Our rice contractors want a spraying drone that two people can carry along a paddy bank and have flying in minutes. Please design a battery hexacopter with a 10 litre tank and an eight-nozzle boom. We'd build 200 a year. It's a mid-priced machine: it has to undercut the big names, but it can't feel flimsy.

In the air: about nine and a half minutes (0.16 h) on one charge, counted with the tank full the whole time. Take-off mass stays under 30 kg with a full tank, and the rotors must be able to lift at least twice the take-off weight, because gusts over open paddies are nasty. One pass should treat a strip at least 3 m wide, and a tankful must go out within one flight. The spray side has to stand 3.5 bar. Growers already own standard ISO 8169 flat-fan tips with 11/16-16 caps, so those must fit. Their chargers are for 44.4 V packs, so stay with that voltage.

On the ground: it rides in a small pickup under a cover, so it has to pack down by hand, without tools, to no more than 1.4 m wide, 1.1 m long and 0.6 m high. The battery gets swapped at every refill, also without tools. It lives outdoors in spray, mud and sun and gets hosed down at night, so IP65 please. How you make it and who supplies the parts is up to you.

## Design

**What the brief turns into**

The aircraft is budgeted at 16.6 kg with its battery, so it takes off at 26.6 kg. Each rotor then hovers at 26.6 × 9.81 / 6 = 43.5 N. I design each arm for 97 N, the propeller's peak. Other cases are a hard landing at 3 g, 3.5 bar in the spray line and daily folding by wet hands.

**Lifting 26.6 kg for 0.16 h**

1. *Propellers of 640 mm at a radius of 700 mm.* Neighbouring axes are 700 mm apart, which leaves 60 mm between discs. Smaller 540 mm propellers would give more room, but induced power rises as diameter falls: 3.7 kW × 640/540 = 4.4 kW. In 0.16 h that takes 702 Wh, practically the whole pack.

2. *Direct-drive outrunners, 180 rpm/V.* Hover takes 1.35 N m at 3,660 rpm against 1.4 N m rated; the peak is 3 N m at 5,450 rpm. There is no reducer to seal. Two 6900 bearings carry the shaft, whose head and circlip hold the thrust. An 80 A controller in each pod covers the 47 A peak.

3. *One 12-cell pack, 44.4 V and 16 Ah (710 Wh).* Hover draws 83 A, or 3.7 kW, so 0.16 h uses 592 Wh, 83% of the pack. The 285 A peak holds at 44.4 V; below 42.2 V the same power exceeds the main connector's 300 A short-time rating, so it needs a higher-rated one before release.

**Getting arm loads into a thin frame**

4. *Two 2 mm plates, 42 mm apart.* At the outer root clamp an arm brings 97 N × 585 mm = 56.7 N m. A single 4 mm plate of the same weight, 58 mm wide at the arm, would see 56,700 / (58 × 4²/6) = 367 MPa, above the yield of 6061-T6. Spaced plates take the moment as a pull and a push in their planes. Dowels through plate, clamp and tube carry that shear.

5. *Aluminium tube, not carbon.* Carbon would be lighter and stiffer. Aluminium costs less, is sawn and drilled on ordinary machines, and still meets the mass limit. Stub tubes are 35 × 1.5 mm and outer tubes 35 × 1 mm. The worst section, at the outer dowel holes, sees about 53 MPa. The holes' notch triples that to 159 MPa, above the 97 MPa fatigue strength, so life under gusts must be worked out before release.

**Packing 2 m of rotors into a pickup**

6. *Arms fold sideways, all one way round.* Folding down fails: the side arms lie directly above the booms and would strike them. Sideways through 110°, with the blades laid back, the arms fit in a circle of about 0.94 m.

7. *A screwed collar locks each fold.* The joint carries 97 N × 385 mm = 37 N m. The collar works as a union nut on M44 × 1.5 and draws the two faces together, so wear is taken up. It opens in six turns without tools. An over-centre latch is quicker, but its play would need adjusting. A spring pin is the hinge, and its drag keeps a folded arm folded.

8. *Three knuckles in each boom.* A boom with one knuckle at 320 mm would leave 864 mm outboard: about 1 m high if folded up, or too long if folded forward. Here the first knuckle folds the boom up and the second folds it forward. The third can turn the tip inward only part of the way, because at 90° its nozzle would meet a folded motor pod. Disc springs press each friction lining with 1,300 N, which gives 1,300 × 0.35 × 6.6 mm = 3 N m with a friction coefficient of 0.35. Square heels stop the boom straight, and weight or forward wind presses on them.

**Tank, battery and legs as one stack**

9. *The tank hangs between the legs, with the battery in a bay in its top.* A pack on the canopy would need a load-bearing canopy and would have to come off for every inspection. Here it lifts 8 mm over four stops and slides out backwards. The filler is on the nose, clear of the pack.

10. *Legs of 18 × 1.5 mm tube, leaning 20°.* At rest each carries 65 N on average, with a lever of 116 mm to its socket: 26 MPa, or 77 MPa at 3 g. Landing on one skid doubles that to 154 MPa, against a yield of 276 MPa. Pillars tie the sockets to both plates.

**Spraying**

11. *Bought holders with 11/16-16 outlets and anti-drip valves.* Eight tips at 0.4 L/min pass 3.2 L/min at 3 bar, so a tank lasts 3.1 minutes. The diaphragm pump gives 5 L/min open and 3.5 bar. Hoses bow out beside the lying knuckles, so folding does not pull them tight.

**Making 200 a year**

- Plates: laser-cut 6061-T6, holes drilled in a jig, anodised.
- Tubes: sawn and drilled. They stay straight, with no bends or welds.
- Clamps, pods, hubs, tees: milled. Fold halves, collars, bells, sockets: turned, then milled where needed.
- Tank: rotationally moulded HDPE, as the tool is affordable at this volume. It asks for rounded edges and draft in the battery bay.
- Canopy and lower shell: formed ASA sheet with 3° draft.
- Blades: injection moulded PA6-GF30, 1,200 of each hand.
- Deck and battery tray: cut from phenolic laminate.
- Bought: motor sets, bearings, controllers, battery, pump, nozzle holders, fittings, antennas and connectors.

**Leads**

- A power board between the plates feeds six XT60 plugs, and the pump driver and regulator through fuses.
- Each arm carries two power leads and a signal lead inside its tubes. Two loose turns in the stub give slack for folding.
- A folded arm opens its lead passage to spray and hose. Split rubber seals close round the three leads at the stub's inner end and at the pod, where folding does not move them. To lower a pod's cover, the leads are slid through its seal by hand.
- With the seals out, every passage in the arm lets an XT60 plug through, so a drive can be changed whole.

**Assembly and service**

1. Fit clinch nuts, board, leg sockets and pillars to the bottom plate.
2. Lay in the clamps and stub tubes, with sealant round the root dowels, as water can lie in a stub; then bolt down the top plate.
3. Add the lower shell, legs, skids, complete tank and booms.
4. Pin on the outer arms, push the seals into the pods, draw the leads through and clamp the pods.
5. Plug in through the top plate's opening and push the seals into the stubs; close with deck and canopy, then bond in the antenna masts.
6. Fit propellers after the drive checks, and the battery last.

The root bolts can be tightened with the canopy off; for that, the two mast feet are loosened and slid outward first. The strainer comes out with the drain cap.

**Check against the brief**

- 10 litres: to be tested by filling; I estimate 10 litres or slightly more.
- 0.16 h with a full tank: met by calculation, using 83% of the pack.
- Under 30 kg: met, 26.6 kg by budget; to be weighed. Two people carry 16.6 kg with the tank empty.
- Twice the weight: met, 6 × 97 / 261 N = 2.2.
- 3 m strip: to be tested. The outer tips are 2.75 m apart and their fans reach further.
- Tankful in one flight: met, 3.1 minutes at 3 bar. The pump's flow at that pressure is to be tested, but even half of it empties the tank in 6.3 minutes.
- 3.5 bar: holders and fittings are rated at 10 bar; the complete line is to be tested.
- Tips, caps and 44.4 V: met, with ISO 8169 tips, 11/16-16 threads and 12 cells of 3.7 V.
- Folded size: met, about 1.17 m wide, 1.0 m long and 0.48 m high, with the booms' third knuckles left straight.
- Folding and battery swap without tools: met; collars, knuckles, pack straps and plug are worked by hand.
- IP65: missed at the motors, whose bells are open over varnished windings. Before release the stators must be potted. Potting changes how the motors cool. The body's seam and lead entries are sealed, and so are both ends of each arm's lead passage; to be tested. Pack and connector are bought to IP65, the connector when mated. While the pack is out, the socket needs a push-on cap, which must be added. The pod covers have no gasket and need one. The GNSS antennas and the flow meter sit outside the body and have no stated rating; before release they must be bought to IP65 too.
- Sun: the shells are ASA; the tank, blades, white cable ties and other exposed plastics need UV-stable grades.
- Quick to fly, not flimsy: to be tested by timing the unfolding and handling the first machine.
- Mid-range price: not costed; before release, quotes must be set against the big names' prices.

**Weak spots I accept, except where a change is named**

None of the changes I ask for before release, here or above, is in the model yet: it still has the present motors with unpotted stators and the unrated antennas and flow meter, and it lacks the stronger connector, the longer legs, the socket's cap, the pod gaskets, the UV-stable grades and the fuses for the arms and the main lead.

- Hover torque is within 4% of the motor's rating, and the front rotors work hardest, as the pump and the filled nose lie forward. Hot days need a temperature test. An overheated motor can bring the aircraft down, so before release the pods need motors with a higher continuous torque when potted, worked out for the front rotors with a full tank; they may add mass.
- The two inner nozzles are 0.73 m apart against 0.34 m elsewhere, so the middle of the strip may get less. If tests show it, the inner nozzles need larger tips.
- The inner tips stand only about 16 mm above flat ground. Mud can reach them, so the legs must be lengthened before release; until then, landings need a mat or a clean bank.
- The motor rails have no fuses; the controllers limit current, and the battery plug is the only hard cut-off. A short ahead of a controller could start a fire, so before release each arm's supply needs a fuse at the power board and the main lead one at the pack. Their ratings have to be worked out to carry the 47 A and 285 A peaks, and so that a shorted arm blows its own fuse before the main one, which would stop all six rotors.
- Blades are paired and bells balanced by hand.

design.py (build123d, millimetres) builds the pieces and their assembly, and ends with product, the parts list, where each made piece names the folder of its shop programs. Its other words: bodies: what moves as one, the first standing still; joins: how the copies of a body hold; joints: a tree, each at 0 in the pose drawn; stops: copies that meet at the end of a range; cables: drawn only; order: each copy with the way it comes from, and how far; show: about six seconds of the product at work; carries: the load of its use; yearly: how many are made in a year; spec: the ratings, loads, sizes and flows of such a product; drives: what moves each axis; tools: tool points with their payload; balances: it walks, flies, swims or balances. Part 1 of 4:

FILE: design.py
"""Six-rotor crop sprayer, 10 litres, with folding arms and a stayed boom of eight nozzles."""
import functools
import math

from build123d import *


def sin(degrees):
    return math.sin(math.radians(degrees))


def cos(degrees):
    return math.cos(math.radians(degrees))


def tan(degrees):
    return math.tan(math.radians(degrees))


def polar(r, degrees):
    return (r * cos(degrees), r * sin(degrees))


def turned(point, degrees):
    return (point[0] * cos(degrees) - point[1] * sin(degrees), point[0] * sin(degrees) + point[1] * cos(degrees))


UP, DOWN, FORE, AFT, LEFT, RIGHT = (0, 0, 1), (0, 0, -1), (1, 0, 0), (-1, 0, 0), (0, 1, 0), (0, -1, 0)
PITCH = {3: 0.5, 4: 0.7, 5: 0.8}  # ISO coarse threads
CLEAR = {3: 3.4, 4: 4.5, 5: 5.5}  # their clearance holes
SPOT_D = 6  # counterbore for M3
CLOSE = 3.1  # hole for an M3 bolt that also clocks
DOWEL, DOWEL_PRESS, DOWEL_SLIP = (4, 8), 3.98, 4.03  # locating pins, and their holes
SQUEEZED = 0.8  # what is left of a rubber seal's thickness
BOND_LINE = 0.03  # play of a bonded round seat

# ---- Layout
ROTOR_R, ARM_Z = 700, 405
ARM_ANGLES = [30 + 60 * k for k in range(6)]
ARM_D, ARM_WALL, STUB_WALL, ARM_SEAT = 35, 1, 1.5, 35.1
TUBE_D, TUBE_SEAT = 18, 18.1
LEG_WALL, BOOM_WALL = 1.5, 1

# ---- Centre frame
PLATE_T, BAY_H = 2, 42
BAY_Z0, BAY_Z1 = ARM_Z - BAY_H / 2, ARM_Z + BAY_H / 2
PLATE_R, PLATE_LOBE, PLATE_WAIST, PLATE_CORNER = 123, 29, 112, 4
CLAMP_RS, CLAMP_W, CLAMP_T, CLAMP_GAP, CLAMP_BOLT_Y = (70, 115), 50, 10, 1, 21.5  # bolts from above draw plates and halves together; a dowel in each half locks tube to plate
STUB_R0, TUBE_BUSH = 62, (27, 5, 1.5)  # the bush's bore, length and rim
STUB_SEAL_X, STUB_SEAL = (STUB_R0, STUB_R0 + TUBE_BUSH[1]), [(2, 0, 5), (3.6, 3.2, 9), (3.6, -3.2, 9)]  # a split plug in the bush; diameter and place of the signal, left and right leads
CLINCH_NUT = (4.2, 0.9, 6.3, 1.5)  # M3: shank and its length, body and its height
PILLAR_D, PILLAR_BORE, PILLAR_FLOOR, PILLAR_HOLE = 32, 29, 4, 32.2  # over each leg; it takes the leg's moment into both plates
POST_ANGLES, POST_D, POST_BELLY, POST_SCREW_Z, POST_BELLY_Z = (60, 120, 240, 300), 8, 12, 7, 12
OPENING_R, DECK_PLAY, STANDOFF_R = 57, 0.5, 49
STANDOFFS = [polar(STANDOFF_R, a) for a in POST_ANGLES]
DECK_SLOTS, DECK_SLOT = [(x, 0) for x in (-46, 46)], (30, 9)
DECK_VENTS, DECK_VENT = [(0, -33), (0, -41)], (26, 4)
MAIN_GROMMET, PUMP_GROMMET, AERIAL_GROMMET = (30, 24, 37, 2.2), (16, 12, 21, 2), (8, 2.5, 11, 1.5)  # hole, bore, rim and its thickness
PUMP_HOLE_X, LEAD_SLOT_Y, LEAD_SLOT = 84, -76, (54, 22)
SPACER_H, BOARD_T, BOARD_D, STANDOFF_H = 5, 2, 112, 35
BOARD_Z = BAY_Z0 + SPACER_H
ARM_PLUG_R, AUX_PLUGS, MAIN_PAD_X = 38, [(46, 0), (-46, 0)], 8
XT60, XT30 = (8.2, 15.6, 21), (5.2, 10.2, 17)  # mated pairs
XT60_PINS, XT30_PINS, PIN_HOLES = 7.2, 5, (4.5, 2.7)
CONTROLLER, CONTROLLER_PAD, REGULATOR, REGULATOR_Y = (70, 46, 17), 3, (40, 22, 12), 39

# ---- Shells
SHELL_T, SHELL_SEAM, SHELL_DRAFT, SHELL_ROUND = {1: 1.9, -1: 2.1}, 1, 3, 5  # walls of canopy and lower shell
SHELL_ARM_R, SHELL_NOSE_R, SHELL_CHEEK_R, SHELL_SIDE_Y, SHELL_BOSS_X = 138, 142, 141, 128, 34
BELLY_Z, BELLY_KNEE_Z, BELLY_SLOPE = 350, 367, 48
BROW, TIER, SPINE = (438, 1200), (448, 430), (470, 228)  # crown height, radius of the arch
TIER_FACETS = [((0, 110, 439), 83, 42), ((72, 92, 437), 48, 42)]
SPINE_FACETS = [((0, 88, 448), 81, 50), ((0, 88, 448), 101, 50), ((78, 64, 441), 60, 45), ((-78, 62, 441), 120, 45)]
NOTCH_D, GROMMET_D, GROMMET_T, GROMMET_IN, STRETCH = 42, 48, 4, 8, 0.5
LEG_WINDOW, LEG_WINDOW_Y, SHELL_WASHER = (33, 24), 106.5, (3, 6.5, 1)
AERIAL_X, AERIAL_DROP, RECEIVER_ARM, RECEIVER_LEAD_Y = -45, 10, 3, -33  # the leads enter under the seam, so that the canopy lifts clear of them
SEAL_H, SEAL_LIP, SEAL_WEB, BELLY_VENT = 5, 1, SHELL_SEAM / SQUEEZED, (-40, 40)  # the canopy squeezes an H-section strip in the seam, and the closed body breathes through a plug
MAIN_LEAD_D, MAIN_LEAD_X, PUMP_LEAD_X, CORE_PITCH, METER_LEAD_X = 7, 6, 16, 2.5, -17  # where the leads pass the belly
POST_R = SHELL_CHEEK_R - (SHELL_T[-1] + POST_BELLY / 2 * cos(SHELL_DRAFT)) / cos(SHELL_DRAFT)

# ---- Antennas and receiver
MAST_R, MAST_D, MAST_FOOT_Z, MAST_L, MAST_STUD = 147, 6, 28, 33, 7  # for service, the loosened feet slide out along their arms and free the canopy
MAST_SOCKET = (6.1, 8)  # the mast is bonded in with its compass pointing forward
FOOT_D, FOOT_W, FOOT_BOSS, FOOT_EAR, FOOT_SCREW_Z, SLIT = 41, 10, 11, (10, 27), -23.5, 1
PUCK_D, PUCK_H, PUCK_NECK = 54, 14, 3
RECEIVER, RECEIVER_R = (32, 24, 20), 162

# ---- Arm fold; x runs along the arm from the joint face
FOLD_R, FOLD_RANGE, FOLD_PIN_Y, FOLD_PIN = 315, 110, 13.5, (4, 24)  # a spring pin, whose drag of about 1.5 N m keeps a folded arm folded
KNUCKLE_R, KNUCKLE_ROOM, KNUCKLE_FILLET, TONGUE_W, FORK_W = 4.5, 7, 2.6, 10, 10.2
SLEEVE_D, NOSE_D, FOLD_FLOOR = 38, 42, 10
FOLD_BORE, FOLD_BORE_Y, FOLD_BUSH = 22, -3, (19, 22.4, 9.5)  # the lined way for the leads passes an XT60 plug
FORK_L, TONGUE_L, FORK_BOLT_X, TONGUE_PIN_X = 43, 50, 30, 16
FOLD_THREAD, FOLD_THREAD_X = (44, 1.5), (-16, -6)  # on the fork
FLANGE_D, FLANGE_X = 42.2, 20  # the collar is a union nut: it bears on this flange of the tongue and draws the joint faces together
LOCK_RING, LOCK_GROOVE, LOCK_BORE = (41, 2), (41.2, 2.6), 44.6  # an O-ring under the collar's mouth keeps it from shaking loose
COLLAR_D, COLLAR_X, COLLAR_STEP, COLLAR_THREAD_X, COLLAR_EYE, COLLAR_TRAVEL = 49, (-20, 24), (46, 6), (-15, -3), 38.4, 42
COLLAR_FLUTES, COLLAR_FLUTE, COLLAR_FLUTE_X = 16, (5.5, 0.9), -10  # radius and depth of the grip flutes
STUB_L = FOLD_R - FOLD_FLOOR - STUB_R0

# ---- Motor pod; the origin is where the rotor's axis meets the arm's
MOTOR_D, POD_Z0, POD_Z1, POD_FLOOR, POD_ROOM_D = 73, -14, 10, 3, 68
POD_CLAMP_D, POD_CLAMP_X, POD_SOCKET_X = 39, (-87, -48), -50
POD_LUG_Y, POD_LUG_Z, POD_LUG_X, POD_FILLET = 26, (-6, 4.5), -68, 5.2
POD_SCREWS = [(x, y) for x in (-81, -73) for y in (-22.5, 22.5)]
POD_SAW_D, POD_SAW_AT = 40, (-72, 33)
POD_PIN, POD_PIN_X = (3, 40), -68  # a spring pin through clamp and tube keeps the rotor upright
POD_WAY, POD_WAY_L, POD_WAY_Z, POD_BUSH = (22, 15), 22, -2, (1.5, 18)  # the way passes an XT60 plug; wall and length of its bush
POD_SEAL_X, POD_SEAL = (-46, -41), [(2, -3, 0), (3.6, 0, -3.5), (3.6, -6, -3.5)]  # the same for the split plug in that bush
PHASE_HOLE, PHASE_D, PHASE_LEADS = (-26, 9), 2.7, [polar(1.9, 120 * k) for k in range(3)]
BULLET, BULLET_XS, BULLET_BLOCK = (3.5, 7, 4.6, 8), (14, 19, 24), (8, 5.5)  # phase plugs: pin and sleeve, each with its length; depth and height of their sockets
COVER_T, COVER_SCREWS, COVER_BOSS_R = 2, [polar(32.5, a) for a in (0, 120, 240)], 4.5
LAMP_X, LAMP_FLANGE, LAMP_BODY, LAMP_H, LAMP_WALL, LAMP_BOARD_T, LAMP_CORNER = -37.5, (17, 33), (13.6, 29.6), 10, 1.2, 1.2, 3.2
LAMP_PLAY, LAMP_PADS = 0.5, (6.5, 10)
VENT_HOLE, ESC = 16, (54, 22, 13)  # outside, inside, height; heat-conducting glue makes cover and pod its heat sink
ARM_TUBE_L = ROTOR_R + POD_SOCKET_X - FOLD_R - FOLD_FLOOR

# ---- Motor, 6215 outrunner
BELL_Z0, BELL_Z1, BELL_TOP, BELL_SEAT_D, BELL_STEP_D = 11, 41, 4, 70, 67
BELL_BOSS, BELL_VENT_D, BELL_VENTS = (15, 5), 10, [polar(24, 30 + 60 * k) for k in range(6)]  # the boss holds the shaft and centres the propeller
SHAFT_D, SHAFT_HEAD, SHAFT_END_Z, SHAFT_PRESS = 10, (13, 2), 7, 0.025
BEARING, SHIM_T = (10, 22, 6), 0.5  # 6900-2RS, bonded in, as warm aluminium lets go of a press fit
CLIP_GROOVE = (9.6, 1.1)  # DIN 471 10 x 1
BASE_D, BASE_FLANGE, BASE_POST_D, BASE_COLLAR_D, BASE_BORE = 41, 7, 26, 30, 19
MOTOR_SCREWS = [polar(16.5, 45 + 90 * k) for k in range(4)]  # button heads, which clear the speed controller's sockets and the phase leads
STATOR_D, STATOR_H, STATOR_Z, STATOR_TEETH, MAGNETS, AIR_GAP = 62, 15, 18, 24, 28, 0.5
RING_Z = (16, 35)
BEARING_ZS = (POD_Z1, BELL_Z1 - BELL_TOP - SHIM_T - BEARING[2])
BEARING_SPACER = (10.2, 12, BEARING_ZS[1] - BEARING_ZS[0] - BEARING[2])  # between the inner rings

# ---- Propeller
PIVOT_R, HUB_W, HUB_L, HUB_NECK, HUB_BAR, HUB_PILLAR, STRAP_T = 33, 24, 86, (30, 20, 2), 8, 9, 3
HUB_SCREWS, STRAP_SCREWS = [(x, y) for x in (-9, 9) for y in (-6, 6)], [(0, -7.5), (0, 7.5)]
HUB_Z = HUB_NECK[2] + HUB_BAR
ROOT_R, ROOT_WEB, ROOT_L, BLADE_EDGE = 15, 5.5, 22, 1
ROOT_BOSS, ROOT_T, ROOT_BORE = 17, 8, 10.2  # a boss thickens the eye, which so bears twice the pull of full speed
BLADE_BUSH, BLADE_WASHER, BLADE_CUSHION = (5.2, 10), (10.5, 18, 1), (10.5, 18, 1.5)  # the bolt clamps the bush, and the rubber sets the blade's friction
HUB_GAP, BLADE_Z = ROOT_T + 2 * BLADE_WASHER[2] + SQUEEZED * BLADE_CUSHION[2], BLADE_WASHER[2] + ROOT_T / 2
BLADE_ROWS = [  # from the pivot: station, leading edge y and z, chord, pitch angle, thickness
    (12, 13, 0, 26, 0, 4.6), (24, 14, 0.6, 28, 6, 5.2), (44, 15, 5, 39, 18, 5), (72, 19, 8, 54, 20, 4.4), (110, 19, 8.5, 53, 16, 3.8),
    (155, 17, 9, 45, 13, 3.2), (200, 14, 10.5, 37, 10.5, 2.6), (240, 11, 12.5, 29, 9, 2.1), (270, 7, 14, 20, 8, 1.6), (287, 1, 15, 9, 7, 1.3)]
# Blades are paired by their moment about the pivot to 5 g mm, by sanding the heavier one's underside, and are changed as pairs.
# Each bell is balanced to G6.3 with its magnets and hub on, by epoxy putty in its rim under the magnet ring.
ROTOR_TURNS = [89, 39, 39, 117, -4, 6]
HANDS = [1, -1, 1, -1, 1, -1]  # 1 turns anticlockwise, seen from above

# ---- Landing gear; a leg's own z runs up it from the skid's axis, its y outward
SKID_Y, SKID_Z, SKID_L, LEG_X, LEG_LEAN = 228, 18, 510, 55, 20
LEG_TOP = (BAY_Z0 - PLATE_T - SKID_Z) / cos(LEG_LEAN)
LEG_TOP_Y = SKID_Y - LEG_TOP * sin(LEG_LEAN)
SOCKET_D, SOCKET_L, SOCKET_FLANGE, SOCKET_FLOOR, SOCKET_BOLT = 22, 48, (34, 14), 19, 40
SOCKET_SCREWS = [(x, y) for x in (-7.5, 7.5) for y in (-7.5, 7.5)]
TEE_D, TEE_H, TEE_L, TEE_FLOOR, TEE_EAR, TEE_EAR_Z, TEE_SCREW = 23, 36, 38, 11, 10, 26, (15, 31)
TEE_SAW_D, TEE_SLIT_Z, TEE_PIN_HOLE = 50, 21, 2.98
LEG_L = LEG_TOP - SOCKET_FLOOR - TEE_FLOOR
FOAM_D, FOAM_X, FOAM_TIES, SKID_CAP = 35, (76, 243), (105, 158, 205), (21, 14, 2)
RUNG_D, RUNG_ZS, RUNG_SEAT = 10, (70, 46), 10.1
LEG_PLUG_D, LEG_PLUG_Z, LEG_PLUG_CHAMFER = 14.7, (38, 78), 0.5  # it keeps the rung screws from crushing the leg
HANGER_Z, HANGER_H, HANGER_FOOT, HANGER_SCREW_X, HANGER_EAR, HANGER_EAR_Y, HANGER_SCREW_ZS = 206, 26, (28, 9, 13), 20, (10, 19), 15, (-7, 7)

# ---- Tank; a facet is a point on it, the bearing that it faces and its elevation
TANK_WALL, TANK_ROUND, TANK_TOP, TANK_FLOOR, BOSS_D, BOSS_H, BOSS_HOLE = 2.4, 9, 277, 124, 18, 3, 10
HANGER_BOSS_D = 32  # these four spread the weight of the full tank over its wall
CHANNEL_W, CHANNEL_DEPTH, CHANNEL_Z = 30, 4, 234  # a groove behind each leg stiffens the wall; measured up the leg
TANK_SIDE = HANGER_FOOT[2] + BOSS_H  # from the legs' plane
BELT_Z = 176
BELT_Y = SKID_Y - (BELT_Z - SKID_Z) * tan(LEG_LEAN) - TANK_SIDE / cos(LEG_LEAN)
CHIN, CHIN_BOSSES = ((182, 0, 165), 0, -32), [(22, -38), (22, 38)]  # spare mounts, down and across that facet
TANK_FACETS = [
    ((0, 0, TANK_TOP), 0, 90), ((0, 0, TANK_FLOOR), 0, -90), ((0, BELT_Y, BELT_Z), 90, LEG_LEAN), ((0, BELT_Y, BELT_Z), 90, -50),
    ((175, 110, 165), 42, 12), ((175, 110, 165), 42, -45), ((180, 0, 165), 0, -1), CHIN,
    ((-176, 0, 197), 180, 15), ((-176, 0, 197), 180, -33), ((-160, 117, 197), 135, 17), ((-160, 117, 197), 135, -32), ((-156, 92, 258), 140, 50)]
BAY_FLOOR, BAY_FRONT, BAY_Y, BAY_DRAFT, RECESS_ROUND = 232, 116, 79, 4, 5
BAY_FACETS = [((0, 0, BAY_FLOOR), 0, -90), ((BAY_FRONT, 0, BAY_FLOOR), 0, -BAY_DRAFT), ((0, BAY_Y, BAY_FLOOR), 90, -BAY_DRAFT)]
NOSE_X, NOSE_R, NOSE_Z, NOSE_TILT, NOSE_FLARE, NOSE_ROOT_X, NOSE_CHIN_Z = 222, 46, 286, 6, 33, 132, 250
NOSE_FACETS = [((NOSE_X, 0, NOSE_Z), 0, 90 - NOSE_TILT), ((NOSE_X + NOSE_R + 2, 0, NOSE_CHIN_Z), 0, -46), ((226, 36, 212), 52, -38), ((172, 0, 292), 180, 45), ((0, 0, 150), 0, -90)]
NOSE_BOSS = 100  # a third spare mount, so far down the nose's underside
CHIN_FACETS = [((0, 0, 146), 0, 90), ((138, 0, TANK_FLOOR), 180, 25), ((0, 22, TANK_FLOOR), 90, 15)]  # the recess under the nose
SUMP_X, SUMP_Z = -10, 84
SUMP_FACETS = [((0, 0, SUMP_Z), 0, -90), ((0, 0, 150), 0, 90), ((SUMP_X + 18, 0, SUMP_Z), 0, -28), ((SUMP_X - 18, 0, SUMP_Z), 180, -48), ((0, 18, SUMP_Z), 90, -42)]
OUTLET_HOLE = 16
DRAIN_THREAD, DRAIN_Z, DRAIN_GASKET = (24, 1.5), (-33, -25), (19, 23.6, 2)  # the strainer comes out with the drain cap
BASKET_WALL, BASKET_DEPTH = 1.2, 26
NECK_BEAD, GASKET_SQUEEZE = (35, 0.6), 0.3  # radius and land of the sealing bead, and how far a hand sinks it in the gasket
NECK_HOLE, NECK_BORE, NECK_FLANGE, NECK_H, NECK_THREAD = 66, 60, (82, 2), 16, (76, 2)
CAP_D, CAP_H, CAP_TOP, CAP_FLUTES, CAP_FLUTE, CAP_FLUTE_Z, CAP_VENT, GASKET_T = 84, 18, 3, 12, (10, 1.2), 4, 5, 2
TRAY_X, TRAY_T, TRAY_SCREWS = (-113, 113), 2, [(x, y) for x in (-103, 103) for y in (-55, 55)]
STOP_D, STOP_H, STOP_FLOOR, STOP_BORE = 19, 10, 2, 8.5  # the pack drops between four stops on the tray screws
TRAY_SLOTS, TRAY_SLOT = [(x, y) for x in range(-60, 61, 20) for y in (-34, 34)], (52, 6)
TRAY_Z = BAY_FLOOR + BOSS_H
BATTERY, BATTERY_STRAPS, WEBBING = (186, 150, 89), (-72, 12), (20, 1.5)
BATTERY_PAD, BATTERY_PAD_Y = (170, 12, 2), 67
BATTERY_Z = TRAY_Z + TRAY_T + BATTERY_PAD[2]
SHEET_T, SHELF_Z = 2, TANK_FLOOR - BOSS_H
BRACKET_X, BRACKET_Y, BRACKET_LIP, BRACKET_BEND = (38, 150), 56, 12, 2
BRACKET_SCREWS, PUMP_SCREWS = [(x, y) for x in (52, 134) for y in (-42, 42)], [(x, y) for x in (72, 116) for y in (-18, 18)]
PUMP_Z, PUMP_X, PUMP_D, PUMP_HEAD, PUMP_PORT_X = 89, (34, 125, 180), 46, (56, 50), 152
SHELF_X, SHELF_Y, SHELF_SCREWS, DRIVER_X, DRIVER, DRIVER_EAR_Y = (-172, -98), 36, [(-108, -20), (-108, 20)], -152, (34, 47, 15), 29
LEAD_D, LEAD_TIE_ZS, HOSE_TIE_X, SUCTION_D, END_HOSE_D = 5, (228, 290), 990, 10, 6
METER_Z, METER, MAIN_PLUG_Z, MAIN_PLUG = 108, (34, 46), 306, (40, 16, 34)

# ---- Booms; x runs out along a boom from the upper rung
BOOM_RISE, BOOM_ROOT, BOOM_TIP = 7.5, 12, 1184
ROOT_W, ROOT_EYE_R, ROOT_BLOCK, ROOT_SOCKET, ROOT_BOLT_X = 24, 10, (22, 12), (22, 48), 36
LOWER_RUNG = polar(RUNG_ZS[0] - RUNG_ZS[1], LEG_LEAN - BOOM_RISE - 90)
KNUCKLE_XS, KNUCKLE_ROLLS, BOOM_FOLD = (320, 612, 904), ((0, 90, 0), (0, -90, 0)), 90  # weight, or the wind of forward flight, presses each knuckle on its heel
CHEEK_D, CHEEK_T, CHEEK_L, CHEEK_FLOOR, CHEEK_BOLT_X, CHEEK_HEEL, CHEEK_HOLE, CHEEK_BAND = 22, 7, 46, 15, 23, 3, 6.03, (25, 8)
PIVOT_SCREW, LINING, SPRING_SEAT, NUT_SEAT = (6, 20, 9.5), (6.2, 20, 1), (6.4, 18, 1.6), (5.3, 10, 1)  # ISO 7379: shoulder, its length, thread; friction lining and washers
DISC_SPRING, DISC_STACK = (6.2, 12.5, 0.7, 0.3), (2, 3)  # DIN 2093 A 12.5: bore, outside, thickness, cone; so many nested, so many in series
STACK_H = PIVOT_SCREW[1] - 2 * CHEEK_T - SPRING_SEAT[2]  # 4.4 of a free 5.1: 1,300 N on the lining, which holds 3 N m
NOZZLE_XS, VALVE_INBOARD = [152 + 340 * k for k in range(4)], ([True] * 4, [False, False, True, True])
CLIP_D, CLIP_W, CLIP_EAR, CLIP_SCREW_Z, CLIP_SLIT = 24, 16, (9, 19), 15.2, 1.6
RUN_Z, RUN_D, RUN_L, RUN_STUB, RUN_BORE, HOSE_D = -23, 11, 25, 12, 6, 8
HOSE_BOW, END_HOSE_BOW = 55, 32  # the hoses bow out beside the lying knuckles, with the slack to pass round a pivot screw as the boom folds
PORT_BOSS, PORT_THREAD, PORT_DRILL = (15, 10), (9.73, 0.907, 8), (8.8, 11)  # G1/8, and its depth; the fittings seal on O-rings and are tightened to 1 N m only
PUSH_IN = {HOSE_D: (14, 13.8, 21, 6), END_HOSE_D: (13, 11.8, 19, 4.5)}  # fittings by their hose: hexagon, body, length, bore
WEB = (14, 9)  # between the clip and the run
STEM_D, STEM_END, STEM_BORE, STEM_TOP = 14, -76, 10.6, -32
STEM_THREAD = (17.5, 25.4 / 16, 10)  # 11/16-16 UN of spray caps, and its length
BRANCH_Z, BRANCH_ANGLE, BRANCH_D = -31, 45, 7.8
FEED_OFFSET, PORT_D, SEAT_D = 5, 3, 6.4
PORTS = [(0, 3.2), (FEED_OFFSET, -4.5)]  # to the stem and from the run: across the branch, and where each ends along it
VALVE_S, VALVE_FLOOR, VALVE_THREAD, VALVE_ROOM, VALVE_NOSE = (28, 38), 30, (18, 1.5), 13.6, (16, 2.5)
DIAPHRAGM, VALVE_SPRING, VALVE_VENT = (16, 1), (6.5, 0.6, 7, 12), 1.5  # the spring's outside, wire, fitted and free length: it opens at 0.7 bar
PLUNGER = (7.2, 2, 5, 3)  # the pad between spring and diaphragm and its spigot, each with its height
TIP_FLANGE, TIP_NOSE, SCREEN_T, SCREEN = (15, 2.5), (12, 7), 2, (10, 35)  # ISO 8169 tip, and its strainer
CAP_WALL, CAP_RIB, CAP_RIBS, RUN_OUT = 2.4, 1.2, 8, 2.5
BLEED_VALVE = (13, 22)  # it lets the air out after the tank has run dry, and pumps off what is left over


# ---- Features that many pieces share
def half_section(points, plane=Plane.XZ):
    """The closed outline of a round piece: (radius, z) for the z axis, or (x, radius) on Plane.XY for the x axis."""
    with BuildSketch(plane) as outline:
        Polygon(*points, align=None)
    return outline.sketch


def rod(at, along, d, length, mode=Mode.ADD):
    add(Solid.make_cylinder(d / 2, length, Plane(at, z_dir=along)), mode=mode)


def drill(at, along, d, depth):
    rod(at, along, d, depth, Mode.SUBTRACT)


def tap(at, along, d, depth):
    """A blind thread, drilled three pitches deeper."""
    drill(at, along, d, depth)
    drill(at, along, d - PITCH[d], depth + 3 * PITCH[d])


def block(x, y, z, mode=Mode.ADD):
    add(Solid.make_box(x[1] - x[0], y[1] - y[0], z[1] - z[0], Plane((x[0], y[0], z[0]))), mode=mode)


def both(v):
    return (-v, v)


def prism(sketch, plane, start, end, mode=Mode.ADD):
    extrude(plane.offset(start) * sketch, amount=end - start, dir=plane.z_dir, mode=mode)


def near(vertices, test):
    return [v for v in vertices if test(v.X, v.Y)]


def facing(bearing, elevation):
    return Vector(cos(elevation) * cos(bearing), cos(elevation) * sin(bearing), sin(elevation))


def faceted(blank, facets, inset):
    """The blank, cut back to every facet and to its mirror image across y = 0, each moved in by inset."""
    for (x, y, z), bearing, elevation in facets:
        for side in (1, -1) if bearing % 180 else (1,):
            out = facing(side * bearing, elevation)
            blank = blank.split(Plane(Vector(x, side * y, z) - out * inset, z_dir=out), Keep.BOTTOM)
    return blank


def grown(core, radius):
    """The core with a skin of that thickness, which rounds all its outer edges."""
    return core.solid().offset_3d([], radius, kind=Kind.ARC)


def billet():
    return Solid.make_box(800, 800, 600, Plane((-400, -400, 0)))


def tube(d, wall, length, holes=()):
    """Along x from 0; holes: (x, direction, diameter) through both walls."""
    with BuildPart() as piece:
        with BuildSketch(Plane.YZ):
            Circle(d / 2)
            Circle(d / 2 - wall, mode=Mode.SUBTRACT)
        extrude(amount=length)
        for x, along, size in holes:
            drill(Vector(x, 0, 0) - Vector(along) * d, along, size, 2 * d)
    return piece.part


def flat(sketch, thickness):
    with BuildPart() as piece:
        extrude(sketch, amount=thickness)
    return piece.part


def ring(bore, d, height):
    with BuildPart() as piece:
        with BuildSketch():
            Circle(d / 2)
            Circle(bore / 2, mode=Mode.SUBTRACT)
        extrude(amount=height)
    return piece.part


# ---- Centre frame
CLAMP_BOLTS = [turned((r, y), a) for a in ARM_ANGLES for r in CLAMP_RS for y in both(CLAMP_BOLT_Y)]
CLAMP_DOWELS = [polar(r, a) for a in ARM_ANGLES for r in CLAMP_RS]
PILLARS = [(x, y) for x in both(LEG_X) for y in both(LEG_TOP_Y)]
POSTS = [polar(POST_R, a) for a in POST_ANGLES]
SOCKET_HOLES = [(x + u, y + v) for x, y in PILLARS for u, v in SOCKET_SCREWS]


def plate_outline():
    """Six lobes for the arms and four ears for the shell posts."""
    corners = []
    for a in ARM_ANGLES:
        between = [(POST_R + 4, y) for y in both(7)] if a + 30 in POST_ANGLES else [(PLATE_WAIST, y) for y in both(20)]
        corners += [turned((PLATE_R, y), a) for y in both(PLATE_LOBE)] + [turned(p, a + 30) for p in between]
    with BuildSketch() as plate:
        Polygon(*corners, align=None)
        fillet(plate.vertices(), PLATE_CORNER)
        with Locations(*POSTS):
            Circle(CLEAR[3] / 2, mode=Mode.SUBTRACT)
        with Locations(*CLAMP_DOWELS):
            Circle(DOWEL_SLIP / 2, mode=Mode.SUBTRACT)
    return plate.sketch


def make_bottom_plate():
    with BuildSketch() as plate:
        add(plate_outline())
        with Locations(*CLAMP_BOLTS):
            Circle(CLINCH_NUT[0] / 2, mode=Mode.SUBTRACT)
        with Locations(*SOCKET_HOLES):
            Circle(CLEAR[4] / 2, mode=Mode.SUBTRACT)
        with Locations(*STANDOFFS):
            Circle(CLEAR[3] / 2, mode=Mode.SUBTRACT)
        Circle(MAIN_GROMMET[0] / 2, mode=Mode.SUBTRACT)  # battery lead
        with Locations((PUMP_HOLE_X, 0)):
            Circle(PUMP_GROMMET[0] / 2, mode=Mode.SUBTRACT)  # pump and sensor leads
    return flat(plate.sketch, PLATE_T)


def make_top_plate():
    with BuildSketch() as plate:
        add(plate_outline())
        Circle(OPENING_R, mode=Mode.SUBTRACT)
        with Locations(*CLAMP_BOLTS):
            Circle(CLEAR[3] / 2, mode=Mode.SUBTRACT)
        with Locations(*PILLARS):
            Circle(PILLAR_HOLE / 2, mode=Mode.SUBTRACT)
    return flat(plate.sketch, PLATE_T)


def make_deck():
    with BuildSketch() as deck:
        Circle(OPENING_R - DECK_PLAY)
        with Locations(*STANDOFFS):
            Circle(CLEAR[3] / 2, mode=Mode.SUBTRACT)
        with Locations(*DECK_SLOTS):
            SlotOverall(*DECK_SLOT, rotation=90, mode=Mode.SUBTRACT)
        with Locations(*DECK_VENTS):
            SlotOverall(*DECK_VENT, mode=Mode.SUBTRACT)
    return flat(deck.sketch, PLATE_T)


def root_clamp_outline(seat=ARM_D):
    with BuildSketch() as half:
        with Locations((0, CLAMP_GAP / 2)):
            Rectangle(CLAMP_W, (BAY_H - CLAMP_GAP) / 2, align=(Align.CENTER, Align.MIN))
        Circle(seat / 2, mode=Mode.SUBTRACT)
    return half.sketch


def make_root_clamp():
    with BuildPart() as clamp:
        extrude(root_clamp_outline(), amount=CLAMP_T)
        for x in both(CLAMP_BOLT_Y):
            drill((x, 0, CLAMP_T / 2), LEFT, CLEAR[3], BAY_H)
        drill((0, 0, CLAMP_T / 2), LEFT, DOWEL_PRESS, BAY_H)
    return clamp.part


PILLAR_H = BAY_H + PLATE_T
PILLAR_OUTSIDE = [(PILLAR_D / 2 - 0.5, PILLAR_H), (PILLAR_D / 2, PILLAR_H - 0.5), (PILLAR_D / 2, 0)]


def make_leg_pillar():
    with BuildPart() as pillar:
        revolve(half_section(PILLAR_OUTSIDE + [(0, 0), (0, PILLAR_FLOOR), (PILLAR_BORE / 2, PILLAR_FLOOR), (PILLAR_BORE / 2, PILLAR_H)]), Axis.Z)
        for x, y in SOCKET_SCREWS:
            drill((x, y, 0), UP, CLEAR[4], PILLAR_FLOOR)
    return pillar.part


POST_HALF = [(POST_BELLY / 2 - POST_BELLY_Z * tan(SHELL_DRAFT), POST_BELLY_Z), (POST_D / 2, POST_BELLY_Z + 3), (POST_D / 2, BAY_H / 2)]
POST_PROFILE = [(r, -z) for r, z in POST_HALF[::-1]] + [(POST_BELLY / 2, 0)] + POST_HALF
POST_THREAD = 7


def shell_screw(side):
    """Where a shell's screw leaves its post, and the way out, square to the drafted wall; side is 1 above the seam."""
    return Vector(POST_BELLY / 2 - POST_SCREW_Z * tan(SHELL_DRAFT), 0, side * POST_SCREW_Z), facing(0, side * SHELL_DRAFT)


def make_shell_post():
    with BuildPart() as post:
        revolve(half_section([(0, -BAY_H / 2), *POST_PROFILE, (0, BAY_H / 2)]), Axis.Z)
        for side in (1, -1):
            tap((0, 0, side * BAY_H / 2), (0, 0, -side), 3, POST_THREAD)
            at, out = shell_screw(side)
            drill(at + out, -out, 3, POST_BELLY + 2)
    return post.part


def make_power_board():
    with BuildSketch() as board:
        Circle(BOARD_D / 2)
        with Locations(*STANDOFFS):
            Circle(3.2 / 2, mode=Mode.SUBTRACT)
        with Locations(*[turned((ARM_PLUG_R, y), a) for a in ARM_ANGLES for y in both(XT60_PINS / 2)], *[(x, 0) for x in both(MAIN_PAD_X)]):
            Circle(PIN_HOLES[0] / 2, mode=Mode.SUBTRACT)
        with Locations(*[(x, y) for x, _ in AUX_PLUGS for y in both(XT30_PINS / 2)]):
            Circle(PIN_HOLES[1] / 2, mode=Mode.SUBTRACT)
    return flat(board.sketch, BOARD_T)


def make_controller_pad():
    with BuildSketch() as pad:
        RectangleRounded(CONTROLLER[0] - 6, CONTROLLER[1] - 6, 4)
    return flat(pad.sketch, CONTROLLER_PAD)


# ---- Shells
SHELL_SIDES = [(SHELL_NOSE_R, 0), (SHELL_ARM_R, 30), (SHELL_CHEEK_R, 60), (SHELL_SIDE_Y, 90), (SHELL_CHEEK_R, 120), (SHELL_ARM_R, 150), (SHELL_NOSE_R, 180)]
BOSS_SIDES = [(SHELL_BOSS_X, 0), (SHELL_ARM_R, 90), (SHELL_BOSS_X, 180)]
AERIAL_HOLES = [Plane(Vector(*turned((r - AERIAL_DROP * tan(SHELL_DRAFT), y), a), ARM_Z - AERIAL_DROP), z_dir=facing(a, -SHELL_DRAFT))
                for r, y, a in ((SHELL_SIDE_Y, -AERIAL_X, 90), (SHELL_SIDE_Y, AERIAL_X, 270), (SHELL_ARM_R, RECEIVER_LEAD_Y, ARM_ANGLES[RECEIVER_ARM]))]


def skirt(sides, way, past):
    """Drafted walls that start at the seam; way is 1 upward."""
    return [((*polar(r, a), ARM_Z), a, way * SHELL_DRAFT) for r, a in sides] + [((0, 0, ARM_Z - way * past), 0, -way * 90)]


def shell_body(facets, wall, arch=None):
    """One faceted body of a shell with its edges rounded, under an arch (crown, radius) that runs fore and aft."""
    blank = billet()
    if arch:
        blank &= Solid.make_cylinder(arch[1] - wall, 600, Plane((0, -300, arch[0] - arch[1]), x_dir=DOWN, z_dir=LEFT))
    body = faceted(blank, facets, wall).solid()
    return body.fillet(SHELL_ROUND - wall, body.edges())


@functools.cache
def canopy_form(wall=0.0):
    """A brow, bosses for the side arms, a second tier and a raised spine; with wall, the forming tool inside."""
    within = lambda step: [((*polar(r - step, a), ARM_Z), a, 0) for r, a in SHELL_SIDES] + [((0, 0, ARM_Z - step), 0, -90)]
    tier = TIER_FACETS + [((-x, y, z), 180 - a, e) for (x, y, z), a, e in TIER_FACETS]
    return shell_body(skirt(SHELL_SIDES, 1, 30), wall, BROW).fuse(
        shell_body(skirt(BOSS_SIDES, 1, 20), wall, (BROW[0] - 2, BROW[1])), shell_body(tier + within(7), wall, TIER), shell_body(SPINE_FACETS + within(12), wall, SPINE))


@functools.cache
def belly_form(wall=0.0):
    knee = (ARM_Z - BELLY_KNEE_Z) * tan(SHELL_DRAFT)
    bevel = lambda sides: [((*polar(r - knee, a), BELLY_KNEE_Z), a, -BELLY_SLOPE) for r, a in sides]
    tub = shell_body(skirt(SHELL_SIDES, -1, 30) + bevel(SHELL_SIDES) + [((0, 0, BELLY_Z), 0, -90)], wall)
    return tub.fuse(shell_body(skirt(BOSS_SIDES, -1, 20) + bevel(BOSS_SIDES[1:2]) + [((0, 0, BELLY_Z + 4), 0, -90)], wall))


def shell_holes(side):
    """Holes through a shell's wall as (point outside, way in, diameter); side is 1 for the canopy."""
    holes = [(Vector(*polar(SHELL_ARM_R + 1, a), ARM_Z), -facing(a, 0), NOTCH_D) for a in ARM_ANGLES]
    at, out = shell_screw(side)
    for a in POST_ANGLES:
        way = out.rotate(Axis.Z, a)
        holes.append(((at + Vector(POST_R, 0, ARM_Z)).rotate(Axis.Z, a) + way * (SHELL_T[-1] + 1), -way, CLEAR[3]))
    return holes + [(hole.from_local_coords((0, 0, 1)), -hole.z_dir, AERIAL_GROMMET[0]) for hole in AERIAL_HOLES if side < 0]


def belly_windows():
    with BuildSketch() as windows:
        with Locations(*[(x, y) for x in both(LEG_X) for y in both(LEG_WINDOW_Y)]):
            SlotOverall(*LEG_WINDOW, rotation=90)
        with Locations((0, LEAD_SLOT_Y)):
            SlotOverall(*LEAD_SLOT)
        with Locations(BELLY_VENT):
            Circle(VENT_HOLE / 2)
    return windows.sketch


def shell(form, side):
    with BuildPart() as cover:
        add(form())
        add(form(SHELL_T[side]), mode=Mode.SUBTRACT)
        split(bisect_by=Plane.XY.offset(ARM_Z + side * SHELL_SEAM / 2), keep=Keep.TOP if side > 0 else Keep.BOTTOM)
        for at, way, d in shell_holes(side):
            drill(at, way, d, 8)
        if side < 0:
            prism(belly_windows(), Plane.XY, BELLY_Z - 1, BELLY_KNEE_Z + 3, Mode.SUBTRACT)
    return cover.part


def make_canopy():
    return shell(canopy_form, 1)


def make_lower_shell():
    return shell(belly_form, -1)


def seam_outline(grow):
    """The shells' plan at the seam, moved out by grow."""
    with BuildSketch() as outline:
        for sides in (SHELL_SIDES, BOSS_SIDES):
            walls = [(r + grow, a) for r, a in sides] + [(r + grow, 360 - a) for r, a in sides[-2::-1]]
            with BuildSketch() as plan:
                Polygon(*[turned((r, (s - r * cos(b - a)) / sin(b - a)), a) for (r, a), (s, b) in zip(walls, walls[1:])], align=None)
                fillet(plan.vertices(), SHELL_ROUND + grow)
    return outline.sketch


def make_seam_seal(bearing):
    """The length of strip between the two arms on either side of that bearing; z = 0 is the seam."""
    with BuildPart() as seal:
        extrude(seam_outline(SEAL_LIP) - seam_outline(-SHELL_T[-1] - SEAL_LIP), amount=SEAL_H / 2, both=True)
        for z in ((SEAL_WEB - SHELL_SEAM / 2, SEAL_H), (-SEAL_H, -SHELL_SEAM / 2)):
            prism(seam_outline(0) - seam_outline(-SHELL_T[-1]), Plane.XY, *z, Mode.SUBTRACT)
        with BuildSketch(Plane.XY.offset(-SEAL_H)):
            Polygon((0, 0), *[polar(2 * SHELL_NOSE_R, bearing + a) for a in both(30)], align=None)
        extrude(amount=2 * SEAL_H, mode=Mode.INTERSECT)
        for a in both(30):
            out = facing(bearing + a, 0)
            drill((0, 0, 0), out, NOTCH_D, 2 * SHELL_ARM_R)
            drill(out * (SHELL_ARM_R - 0.5), out, GROMMET_D, SHELL_ARM_R)
        for x, y in POSTS:
            drill((x, y, -SEAL_H), UP, POST_BELLY + 0.4, 2 * SEAL_H)
    return seal.part


def make_window_seal(x):
    """Sealant between the socket of the left leg at x and its window."""
    with BuildPart() as seal:
        with BuildSketch(Plane.XY.offset(BELLY_Z - 1)):
            with Locations((x, LEG_WINDOW_Y)):
                SlotOverall(*LEG_WINDOW, rotation=90)
        extrude(amount=BELLY_KNEE_Z - BELLY_Z + 4)
        add(belly_form(), mode=Mode.INTERSECT)
        add(belly_form(SHELL_T[-1]), mode=Mode.SUBTRACT)
        drill((x, LEG_TOP_Y, BAY_Z0 - PLATE_T), (0, sin(LEG_LEAN), -cos(LEG_LEAN)), SOCKET_D + BOND_LINE, SOCKET_L)
    return seal.part


def make_grommet():
    with BuildPart() as grommet:
        bore, neck, rim = (ARM_D - STRETCH) / 2, NOTCH_D / 2, GROMMET_D / 2
        revolve(half_section([(bore, -GROMMET_IN), (neck - 1, -GROMMET_IN), (neck, 2 - GROMMET_IN), (neck, 0), (rim, 0), (rim, GROMMET_T), (bore, GROMMET_T)]), Axis.Z)
        fillet(grommet.edges().group_by(Axis.Z)[-1].sort_by(SortBy.RADIUS)[-1], GROMMET_T - 1)
    return grommet.part


# ---- Antenna masts
def mast_foot_outline():
    with BuildSketch() as foot:
        Circle(FOOT_D / 2)
        Rectangle(FOOT_BOSS, MAST_FOOT_Z, align=(Align.CENTER, Align.MIN))
        Rectangle(*FOOT_EAR, align=(Align.CENTER, Align.MAX))
        fillet(near(foot.vertices(), lambda x, y: abs(math.hypot(x, y) - FOOT_D / 2) < 0.01 and abs(x) < FOOT_BOSS), 1.6)
    return foot.sketch


def make_mast_foot():
    with BuildPart() as foot:
        extrude(mast_foot_outline(), amount=FOOT_W)
        drill((0, 0, 0), UP, ARM_SEAT, FOOT_W)
        block(both(SLIT / 2), (-FOOT_EAR[1], 0), (0, FOOT_W), Mode.SUBTRACT)
        drill((0, MAST_FOOT_Z, FOOT_W / 2), RIGHT, *MAST_SOCKET)
        drill((0, FOOT_SCREW_Z, FOOT_W / 2), FORE, CLEAR[3], FOOT_EAR[0] / 2)
        drill((0, FOOT_SCREW_Z, FOOT_W / 2), AFT, 3, FOOT_EAR[0] / 2)
    return foot.part


MAST_STUD_PROFILE = [(1.9, MAST_STUD), (2.5, MAST_STUD - 0.6), (2.5, 2), (1.9, 2), (1.9, 0), (MAST_D / 2, 0)]
MAST_PROFILE = [(MAST_D / 2 - 0.4, -MAST_SOCKET[1]), (MAST_D / 2, 0.4 - MAST_SOCKET[1])] + [(r, MAST_L + z) for r, z in MAST_STUD_PROFILE[::-1]]


def make_mast():
    with BuildPart() as mast:
        revolve(half_section([(0, -MAST_SOCKET[1]), *MAST_PROFILE, (0, MAST_L + MAST_STUD)]), Axis.Z)
    return mast.part


# ---- Arms
STUB_HOLES = [(r - STUB_R0, UP, 4.1) for r in CLAMP_RS] + [(STUB_L + FOLD_FLOOR - FORK_BOLT_X, LEFT, CLOSE)]
ARM_TUBE_HOLES = [(TONGUE_PIN_X - FOLD_FLOOR, UP, DOWEL[0]), (ARM_TUBE_L + POD_PIN_X - POD_SOCKET_X, UP, POD_PIN[0])]


def make_stub_tube():
    return tube(ARM_D, STUB_WALL, STUB_L, STUB_HOLES)


def make_arm_tube():
    return tube(ARM_D, ARM_WALL, ARM_TUBE_L, ARM_TUBE_HOLES)


def fold_bore(length):
    return [(KNUCKLE_R, 0), (-FOLD_FLOOR, 0), (-FOLD_FLOOR, ARM_SEAT / 2), (0.5 - length, ARM_SEAT / 2), (-length, ARM_SEAT / 2 + 0.5)]


LOCK_GROOVE_X, THREAD_R = (FOLD_THREAD_X[0] - LOCK_GROOVE[1], FOLD_THREAD_X[0]), FOLD_THREAD[0] / 2
FORK_SLEEVE = [(-FORK_L, SLEEVE_D / 2), (COLLAR_X[0], SLEEVE_D / 2), (COLLAR_X[0], THREAD_R)]
FORK_GROOVE = [(LOCK_GROOVE_X[0], THREAD_R), *[(x, LOCK_GROOVE[0] / 2) for x in LOCK_GROOVE_X], (LOCK_GROOVE_X[1], THREAD_R)]
FORK_NOSE = [(FOLD_THREAD_X[1], THREAD_R), (FOLD_THREAD_X[1] + 1, NOSE_D / 2), (KNUCKLE_R, NOSE_D / 2)]
TONGUE_PROFILE = [(-TONGUE_L, SLEEVE_D / 2 - 0.5), (0.5 - TONGUE_L, SLEEVE_D / 2), (-FLANGE_X, SLEEVE_D / 2), (-FLANGE_X, FLANGE_D / 2 - 0.3), (0.3 - FLANGE_X, FLANGE_D / 2), (KNUCKLE_R, FLANGE_D / 2)]


def fold_plan():
    """A fold half from above: the joint face that is the open stop, the knuckle, and the bevel that is the folded stop."""
    with BuildSketch() as plan:
        bevel = polar(30, 90 + FOLD_RANGE / 2)
        Polygon((-60, -30), (0, -30), (0, FOLD_PIN_Y), (bevel[0], FOLD_PIN_Y + bevel[1]), (-60, FOLD_PIN_Y + bevel[1]), align=None)
        with Locations((0, FOLD_PIN_Y)):
            Circle(KNUCKLE_R)
        fillet(near(plan.vertices(), lambda x, y: x < 0.01 and math.hypot(x, y - FOLD_PIN_Y) < KNUCKLE_R + 0.01), KNUCKLE_FILLET)
    return plan.sketch


def make_fold_fork():
    with BuildPart() as fork:
        revolve(half_section(FORK_SLEEVE + FORK_GROOVE + FORK_NOSE + fold_bore(FORK_L), Plane.XY), Axis.X)
        drill((KNUCKLE_R, FOLD_BORE_Y, 0), AFT, FOLD_BORE, KNUCKLE_R + FOLD_FLOOR)
        prism(fold_plan(), Plane.XY, -30, 30, Mode.INTERSECT)
        block((-KNUCKLE_ROOM, 10), (0, 30), both(FORK_W / 2), Mode.SUBTRACT)
        for side in (1, -1):
            drill((0, FOLD_PIN_Y, side * FOLD_PIN[1] / 2), (0, 0, side), 2 * KNUCKLE_ROOM, 10)
        drill((0, FOLD_PIN_Y, -20), UP, FOLD_PIN[0], 40)
        drill((-FORK_BOLT_X, -20, 0), LEFT, CLOSE, 40)
    return fork.part


def make_fold_tongue():
    with BuildPart() as tongue:
        revolve(half_section(TONGUE_PROFILE + fold_bore(TONGUE_L), Plane.XY), Axis.X)
        drill((KNUCKLE_R, FOLD_BORE_Y, 0), AFT, FOLD_BORE, KNUCKLE_R + FOLD_FLOOR)
        prism(fold_plan(), Plane.XY, -30, 30, Mode.INTERSECT)
        for side in (1, -1):
            drill((0, FOLD_PIN_Y, side * TONGUE_W / 2), (0, 0, side), 2 * KNUCKLE_ROOM, 20)
        drill((0, FOLD_PIN_Y, -20), UP, FOLD_PIN[0], 40)
        drill((-TONGUE_PIN_X, 0, -FLANGE_D), UP, DOWEL_PRESS, 2 * FLANGE_D)
    return tongue.part


def minor(thread):
    """The radius that an inside thread is cut in."""
    return thread[0] / 2 - 0.541 * thread[1]


COLLAR_R, COLLAR_STEP_X = COLLAR_D / 2, COLLAR_X[1] - COLLAR_STEP[1]
COLLAR_OUTSIDE = [(COLLAR_X[0], COLLAR_R - 0.5), (COLLAR_X[0] + 0.5, COLLAR_R), (COLLAR_STEP_X - 1.5, COLLAR_R), (COLLAR_STEP_X, COLLAR_STEP[0] / 2), (COLLAR_X[1] - 1, COLLAR_STEP[0] / 2), (COLLAR_X[1], COLLAR_STEP[0] / 2 - 1)]
COLLAR_MOUTH = [(COLLAR_X[0], LOCK_BORE / 2 + 0.5), (COLLAR_X[0] + 1, LOCK_BORE / 2), (COLLAR_THREAD_X[0], LOCK_BORE / 2)]
COLLAR_SHOULDER = [(FLANGE_X, minor(FOLD_THREAD)), (FLANGE_X, COLLAR_EYE / 2), (COLLAR_X[1], COLLAR_EYE / 2)]


def collar_flutes():
    with BuildSketch() as flutes:
        with PolarLocations(COLLAR_R + COLLAR_FLUTE[0] - COLLAR_FLUTE[1], COLLAR_FLUTES):
            Circle(COLLAR_FLUTE[0])
    return flutes.sketch


def make_lock_collar():
    threaded = [*[(x, THREAD_R) for x in COLLAR_THREAD_X], (COLLAR_THREAD_X[1], minor(FOLD_THREAD))]
    with BuildPart() as collar:
        revolve(half_section(COLLAR_OUTSIDE + (COLLAR_MOUTH + threaded + COLLAR_SHOULDER)[::-1], Plane.XY), Axis.X)
        prism(collar_flutes(), Plane.YZ, COLLAR_FLUTE_X, COLLAR_X[1], Mode.SUBTRACT)
    return collar.part


# ---- Motor pod
def pod_plan():
    with BuildSketch() as plan:
        Circle(MOTOR_D / 2)
        Rectangle(-POD_CLAMP_X[0], POD_CLAMP_D, align=(Align.MAX, Align.CENTER))
        with Locations((POD_LUG_X, 0)):
            Rectangle(POD_LUG_X - POD_CLAMP_X[0], 2 * POD_LUG_Y, align=(Align.MAX, Align.CENTER))
        fillet(near(plan.vertices(), lambda x, y: abs(abs(y) - POD_CLAMP_D / 2) < 0.01 and x > POD_CLAMP_X[0] + 1), POD_FILLET)
        fillet(near(plan.vertices(), lambda x, y: abs(y) > POD_LUG_Y - 0.01 and x < POD_LUG_X + 1), 1)
    return plan.sketch


def pod_clamp_section():
    with BuildSketch() as section:
        Circle(POD_CLAMP_D / 2)
        with Locations((0, POD_LUG_Z[0])):
            Rectangle(2 * POD_LUG_Y + 2, POD_LUG_Z[1] - POD_LUG_Z[0], align=(Align.CENTER, Align.MIN))
        fillet(near(section.vertices(), lambda x, y: abs(x) < POD_CLAMP_D / 2), POD_FILLET)
    return section.sketch


def pod_room():
    with BuildSketch() as room:
        Circle(POD_ROOM_D / 2)
        with Locations(*COVER_SCREWS):
            Circle(COVER_BOSS_R, mode=Mode.SUBTRACT)
        fillet(near(room.vertices(), lambda x, y: math.hypot(x, y) > POD_ROOM_D / 2 - 0.01), POD_FILLET)
    return room.sketch


def lamp_outline(size, play=0.0):
    with BuildSketch() as outline:
        RectangleRounded(size[0] + 2 * play, size[1] + 2 * play, LAMP_CORNER + play)
    return outline.sketch

def pod_way(grow=0.0):
    with BuildSketch() as way:
        with Locations((0, POD_WAY_Z)):
            SlotOverall(POD_WAY[0] + 2 * grow, POD_WAY[1] + 2 * grow)
    return way.sketch


LAMP_SEAT_Z = POD_Z0 + LAMP_WALL + LAMP_BOARD_T
COVER_THREAD = 7


def make_motor_pod():
    with BuildPart() as pod:
        prism(pod_clamp_section(), Plane.YZ, *POD_CLAMP_X)
        block((POD_CLAMP_X[1], MOTOR_D), both(MOTOR_D), (POD_Z0, POD_Z1))
        prism(pod_plan(), Plane.XY, -30, 30, Mode.INTERSECT)
        prism(pod_room(), Plane.XY, POD_Z0, POD_Z1 - POD_FLOOR, Mode.SUBTRACT)
        prism(Pos(LAMP_X, 0) * lamp_outline(LAMP_FLANGE, LAMP_PLAY), Plane.XY, POD_Z0, LAMP_SEAT_Z + LAMP_PLAY, Mode.SUBTRACT)
        drill((POD_CLAMP_X[0], 0, 0), FORE, ARM_SEAT, POD_SOCKET_X - POD_CLAMP_X[0])
        prism(pod_way(), Plane.YZ, POD_SOCKET_X, POD_SOCKET_X + POD_WAY_L, Mode.SUBTRACT)  # leads
        drill((POD_PIN_X, 0, -POD_CLAMP_D), UP, POD_PIN[0], 2 * POD_CLAMP_D)
        drill((0, 0, POD_Z1), DOWN, BASE_POST_D, POD_FLOOR)  # the motor's spigot
        drill((PHASE_HOLE[0], 0, POD_Z1), DOWN, PHASE_HOLE[1], POD_FLOOR)
        for x, y in MOTOR_SCREWS:
            drill((x, y, POD_Z1), DOWN, CLEAR[4], POD_FLOOR)
        for x, y in COVER_SCREWS:
            tap((x, y, POD_Z0), UP, 3, COVER_THREAD)
        for x, y in POD_SCREWS:
            drill((x, y, POD_LUG_Z[1]), UP, SPOT_D, 10)
            drill((x, y, 0), UP, CLEAR[3], 10)
            drill((x, y, 0), DOWN, 3, 10)
        with BuildSketch(Plane.XY.offset(-SLIT / 2)):  # two sawn slits
            with Locations(*[(POD_SAW_AT[0] - 20, y) for y in both(POD_SAW_AT[1])]):
                SlotCenterToCenter(40, POD_SAW_D)
        extrude(amount=SLIT, mode=Mode.SUBTRACT)
    return pod.part


def make_pod_cover():
    with BuildSketch() as cover:
        Circle(MOTOR_D / 2 - 0.3)
        Rectangle(-POD_CLAMP_X[1] - 0.4, POD_CLAMP_D - 0.6, align=(Align.MAX, Align.CENTER))
        fillet(near(cover.vertices(), lambda x, y: x < 0), 3)
        Circle(VENT_HOLE / 2, mode=Mode.SUBTRACT)
        add(Pos(LAMP_X, 0) * lamp_outline(LAMP_BODY, 0.3), mode=Mode.SUBTRACT)
        with Locations(*COVER_SCREWS):
            Circle(CLEAR[3] / 2, mode=Mode.SUBTRACT)
    return flat(cover.sketch, COVER_T)


def lamp_room():
    return extrude(Pos(0, 0, LAMP_WALL) * lamp_outline(LAMP_BODY, -LAMP_WALL), amount=LAMP_H, dir=DOWN, taper=3, mode=Mode.PRIVATE)


def make_lamp_lens():
    with BuildPart() as lens:
        extrude(lamp_outline(LAMP_FLANGE), amount=LAMP_WALL)
        extrude(lamp_outline(LAMP_BODY), amount=LAMP_H, dir=DOWN, taper=3)
        fillet(lens.edges().group_by(Axis.Z)[0], 2)
        add(lamp_room(), mode=Mode.SUBTRACT)
        fillet([e for e in lens.edges() if abs(e.center().Z - LAMP_WALL + LAMP_H) < 0.01], 0.8)
    return lens.part


def make_lamp_board():
    return flat(lamp_outline(LAMP_FLANGE), LAMP_BOARD_T)


# ---- Motor
BASE_Z = (POD_Z1 - POD_FLOOR, BEARING_ZS[1] + BEARING[2])
BASE_OUTSIDE = [(BASE_POST_D / 2 - 0.32, BASE_Z[0]), (BASE_POST_D / 2 - 0.02, BASE_Z[0] + 0.3), (BASE_POST_D / 2 - 0.02, POD_Z1), (BASE_D / 2, POD_Z1), (BASE_D / 2, POD_Z1 + BASE_FLANGE),
                (BASE_COLLAR_D / 2 - 1, POD_Z1 + BASE_FLANGE), (BASE_COLLAR_D / 2 - 1, STATOR_Z), (BASE_POST_D / 2 - 0.02, STATOR_Z), (BASE_POST_D / 2 - 0.02, BASE_Z[1] - 0.5), (BASE_POST_D / 2 - 0.52, BASE_Z[1])]
SEAT_R = (BEARING[1] + BOND_LINE) / 2
BASE_INSIDE = [(SEAT_R + 0.4, BASE_Z[1]), (SEAT_R, BASE_Z[1] - 0.4), (SEAT_R, BEARING_ZS[1]), (BASE_BORE / 2, BEARING_ZS[1]),
               (BASE_BORE / 2, BEARING_ZS[0] + BEARING[2]), (SEAT_R, BEARING_ZS[0] + BEARING[2]), (SEAT_R, BASE_Z[0] + 0.4), (SEAT_R + 0.4, BASE_Z[0])]


def make_motor_base():
    with BuildPart() as base:
        revolve(half_section(BASE_OUTSIDE + BASE_INSIDE), Axis.Z)
        for x, y in MOTOR_SCREWS:
            drill((x, y, POD_Z1), UP, 4, BASE_FLANGE)
    return base.part


GROOVE_Z, BOSS_Z = POD_Z1 - SHIM_T, BELL_Z1 + BELL_BOSS[1]
SHAFT_PROFILE = [(SHAFT_D / 2 - 0.4, SHAFT_END_Z), (SHAFT_D / 2, SHAFT_END_Z + 0.4), (SHAFT_D / 2, GROOVE_Z - CLIP_GROOVE[1]), (CLIP_GROOVE[0] / 2, GROOVE_Z - CLIP_GROOVE[1]), (CLIP_GROOVE[0] / 2, GROOVE_Z),
                 (SHAFT_D / 2, GROOVE_Z), (SHAFT_D / 2, BOSS_Z), (SHAFT_HEAD[0] / 2, BOSS_Z), (SHAFT_HEAD[0] / 2, BOSS_Z + SHAFT_HEAD[1] - 0.4), (SHAFT_HEAD[0] / 2 - 0.4, BOSS_Z + SHAFT_HEAD[1])]


def make_motor_shaft():
    with BuildPart() as shaft:
        revolve(half_section([(0, SHAFT_END_Z), *SHAFT_PROFILE, (0, BOSS_Z + SHAFT_HEAD[1])]), Axis.Z)
    return shaft.part


def make_bearing_spacer():
    return ring(*BEARING_SPACER)


BELL_BORE = SHAFT_D - SHAFT_PRESS
BELL_OUTSIDE = [(MOTOR_D / 2, BELL_Z0), (MOTOR_D / 2, BELL_Z1 - 1.5), (MOTOR_D / 2 - 1.5, BELL_Z1), (BELL_BOSS[0] / 2 - 0.02, BELL_Z1), (BELL_BOSS[0] / 2 - 0.02, BOSS_Z - 0.4), (BELL_BOSS[0] / 2 - 0.42, BOSS_Z)]
BELL_INSIDE = [(BELL_BORE / 2 + 0.5, BOSS_Z), (BELL_BORE / 2, BOSS_Z - 0.5), (BELL_BORE / 2, BELL_Z1 - BELL_TOP), (BELL_STEP_D / 2, BELL_Z1 - BELL_TOP), (BELL_STEP_D / 2, RING_Z[1]),
               (BELL_SEAT_D / 2, RING_Z[1]), (BELL_SEAT_D / 2, BELL_Z0 + 0.4), (BELL_SEAT_D / 2 + 0.4, BELL_Z0)]


def make_motor_bell():
    with BuildPart() as bell:
        revolve(half_section(BELL_OUTSIDE + BELL_INSIDE), Axis.Z)
        for x, y in HUB_SCREWS:
            drill((x, y, BELL_Z1), DOWN, 3, BELL_TOP)
        for x, y in BELL_VENTS:
            drill((x, y, BELL_Z1), DOWN, BELL_VENT_D, BELL_TOP)
    return bell.part


def make_stator():
    with BuildPart() as stator:
        with BuildSketch():
            Circle(19)
            with PolarLocations(STATOR_D / 2 - 0.1, STATOR_TEETH):
                Rectangle(13, 3, align=(Align.MAX, Align.CENTER))
            Circle(BASE_POST_D / 2, mode=Mode.SUBTRACT)
        extrude(amount=STATOR_H)
        with Locations((0, 0, STATOR_H / 2)), PolarLocations(25.5, STATOR_TEETH):
            Box(8, 5.2, STATOR_H + 5)  # coils
    return stator.part


def make_magnet_ring():
    with BuildPart() as rotor:
        with BuildSketch():
            Circle(BELL_SEAT_D / 2 - 0.02)
            Circle(BELL_STEP_D / 2, mode=Mode.SUBTRACT)
            with PolarLocations(STATOR_D / 2 + AIR_GAP, MAGNETS):
                Rectangle(2.4, 5.6, align=(Align.MIN, Align.CENTER))
        extrude(amount=RING_Z[1] - RING_Z[0])
    return rotor.part


# ---- Propeller
def hub_outline():
    with BuildSketch() as outline:
        SlotOverall(HUB_L, HUB_W)
    return outline.sketch


def hub_neck():
    with BuildSketch() as neck:
        RectangleRounded(HUB_NECK[0], HUB_NECK[1], 3)
    return neck.sketch


HUB_PILOT_DEPTH, STRAP_THREAD = BELL_BOSS[1] + SHAFT_HEAD[1] + 0.5, 8
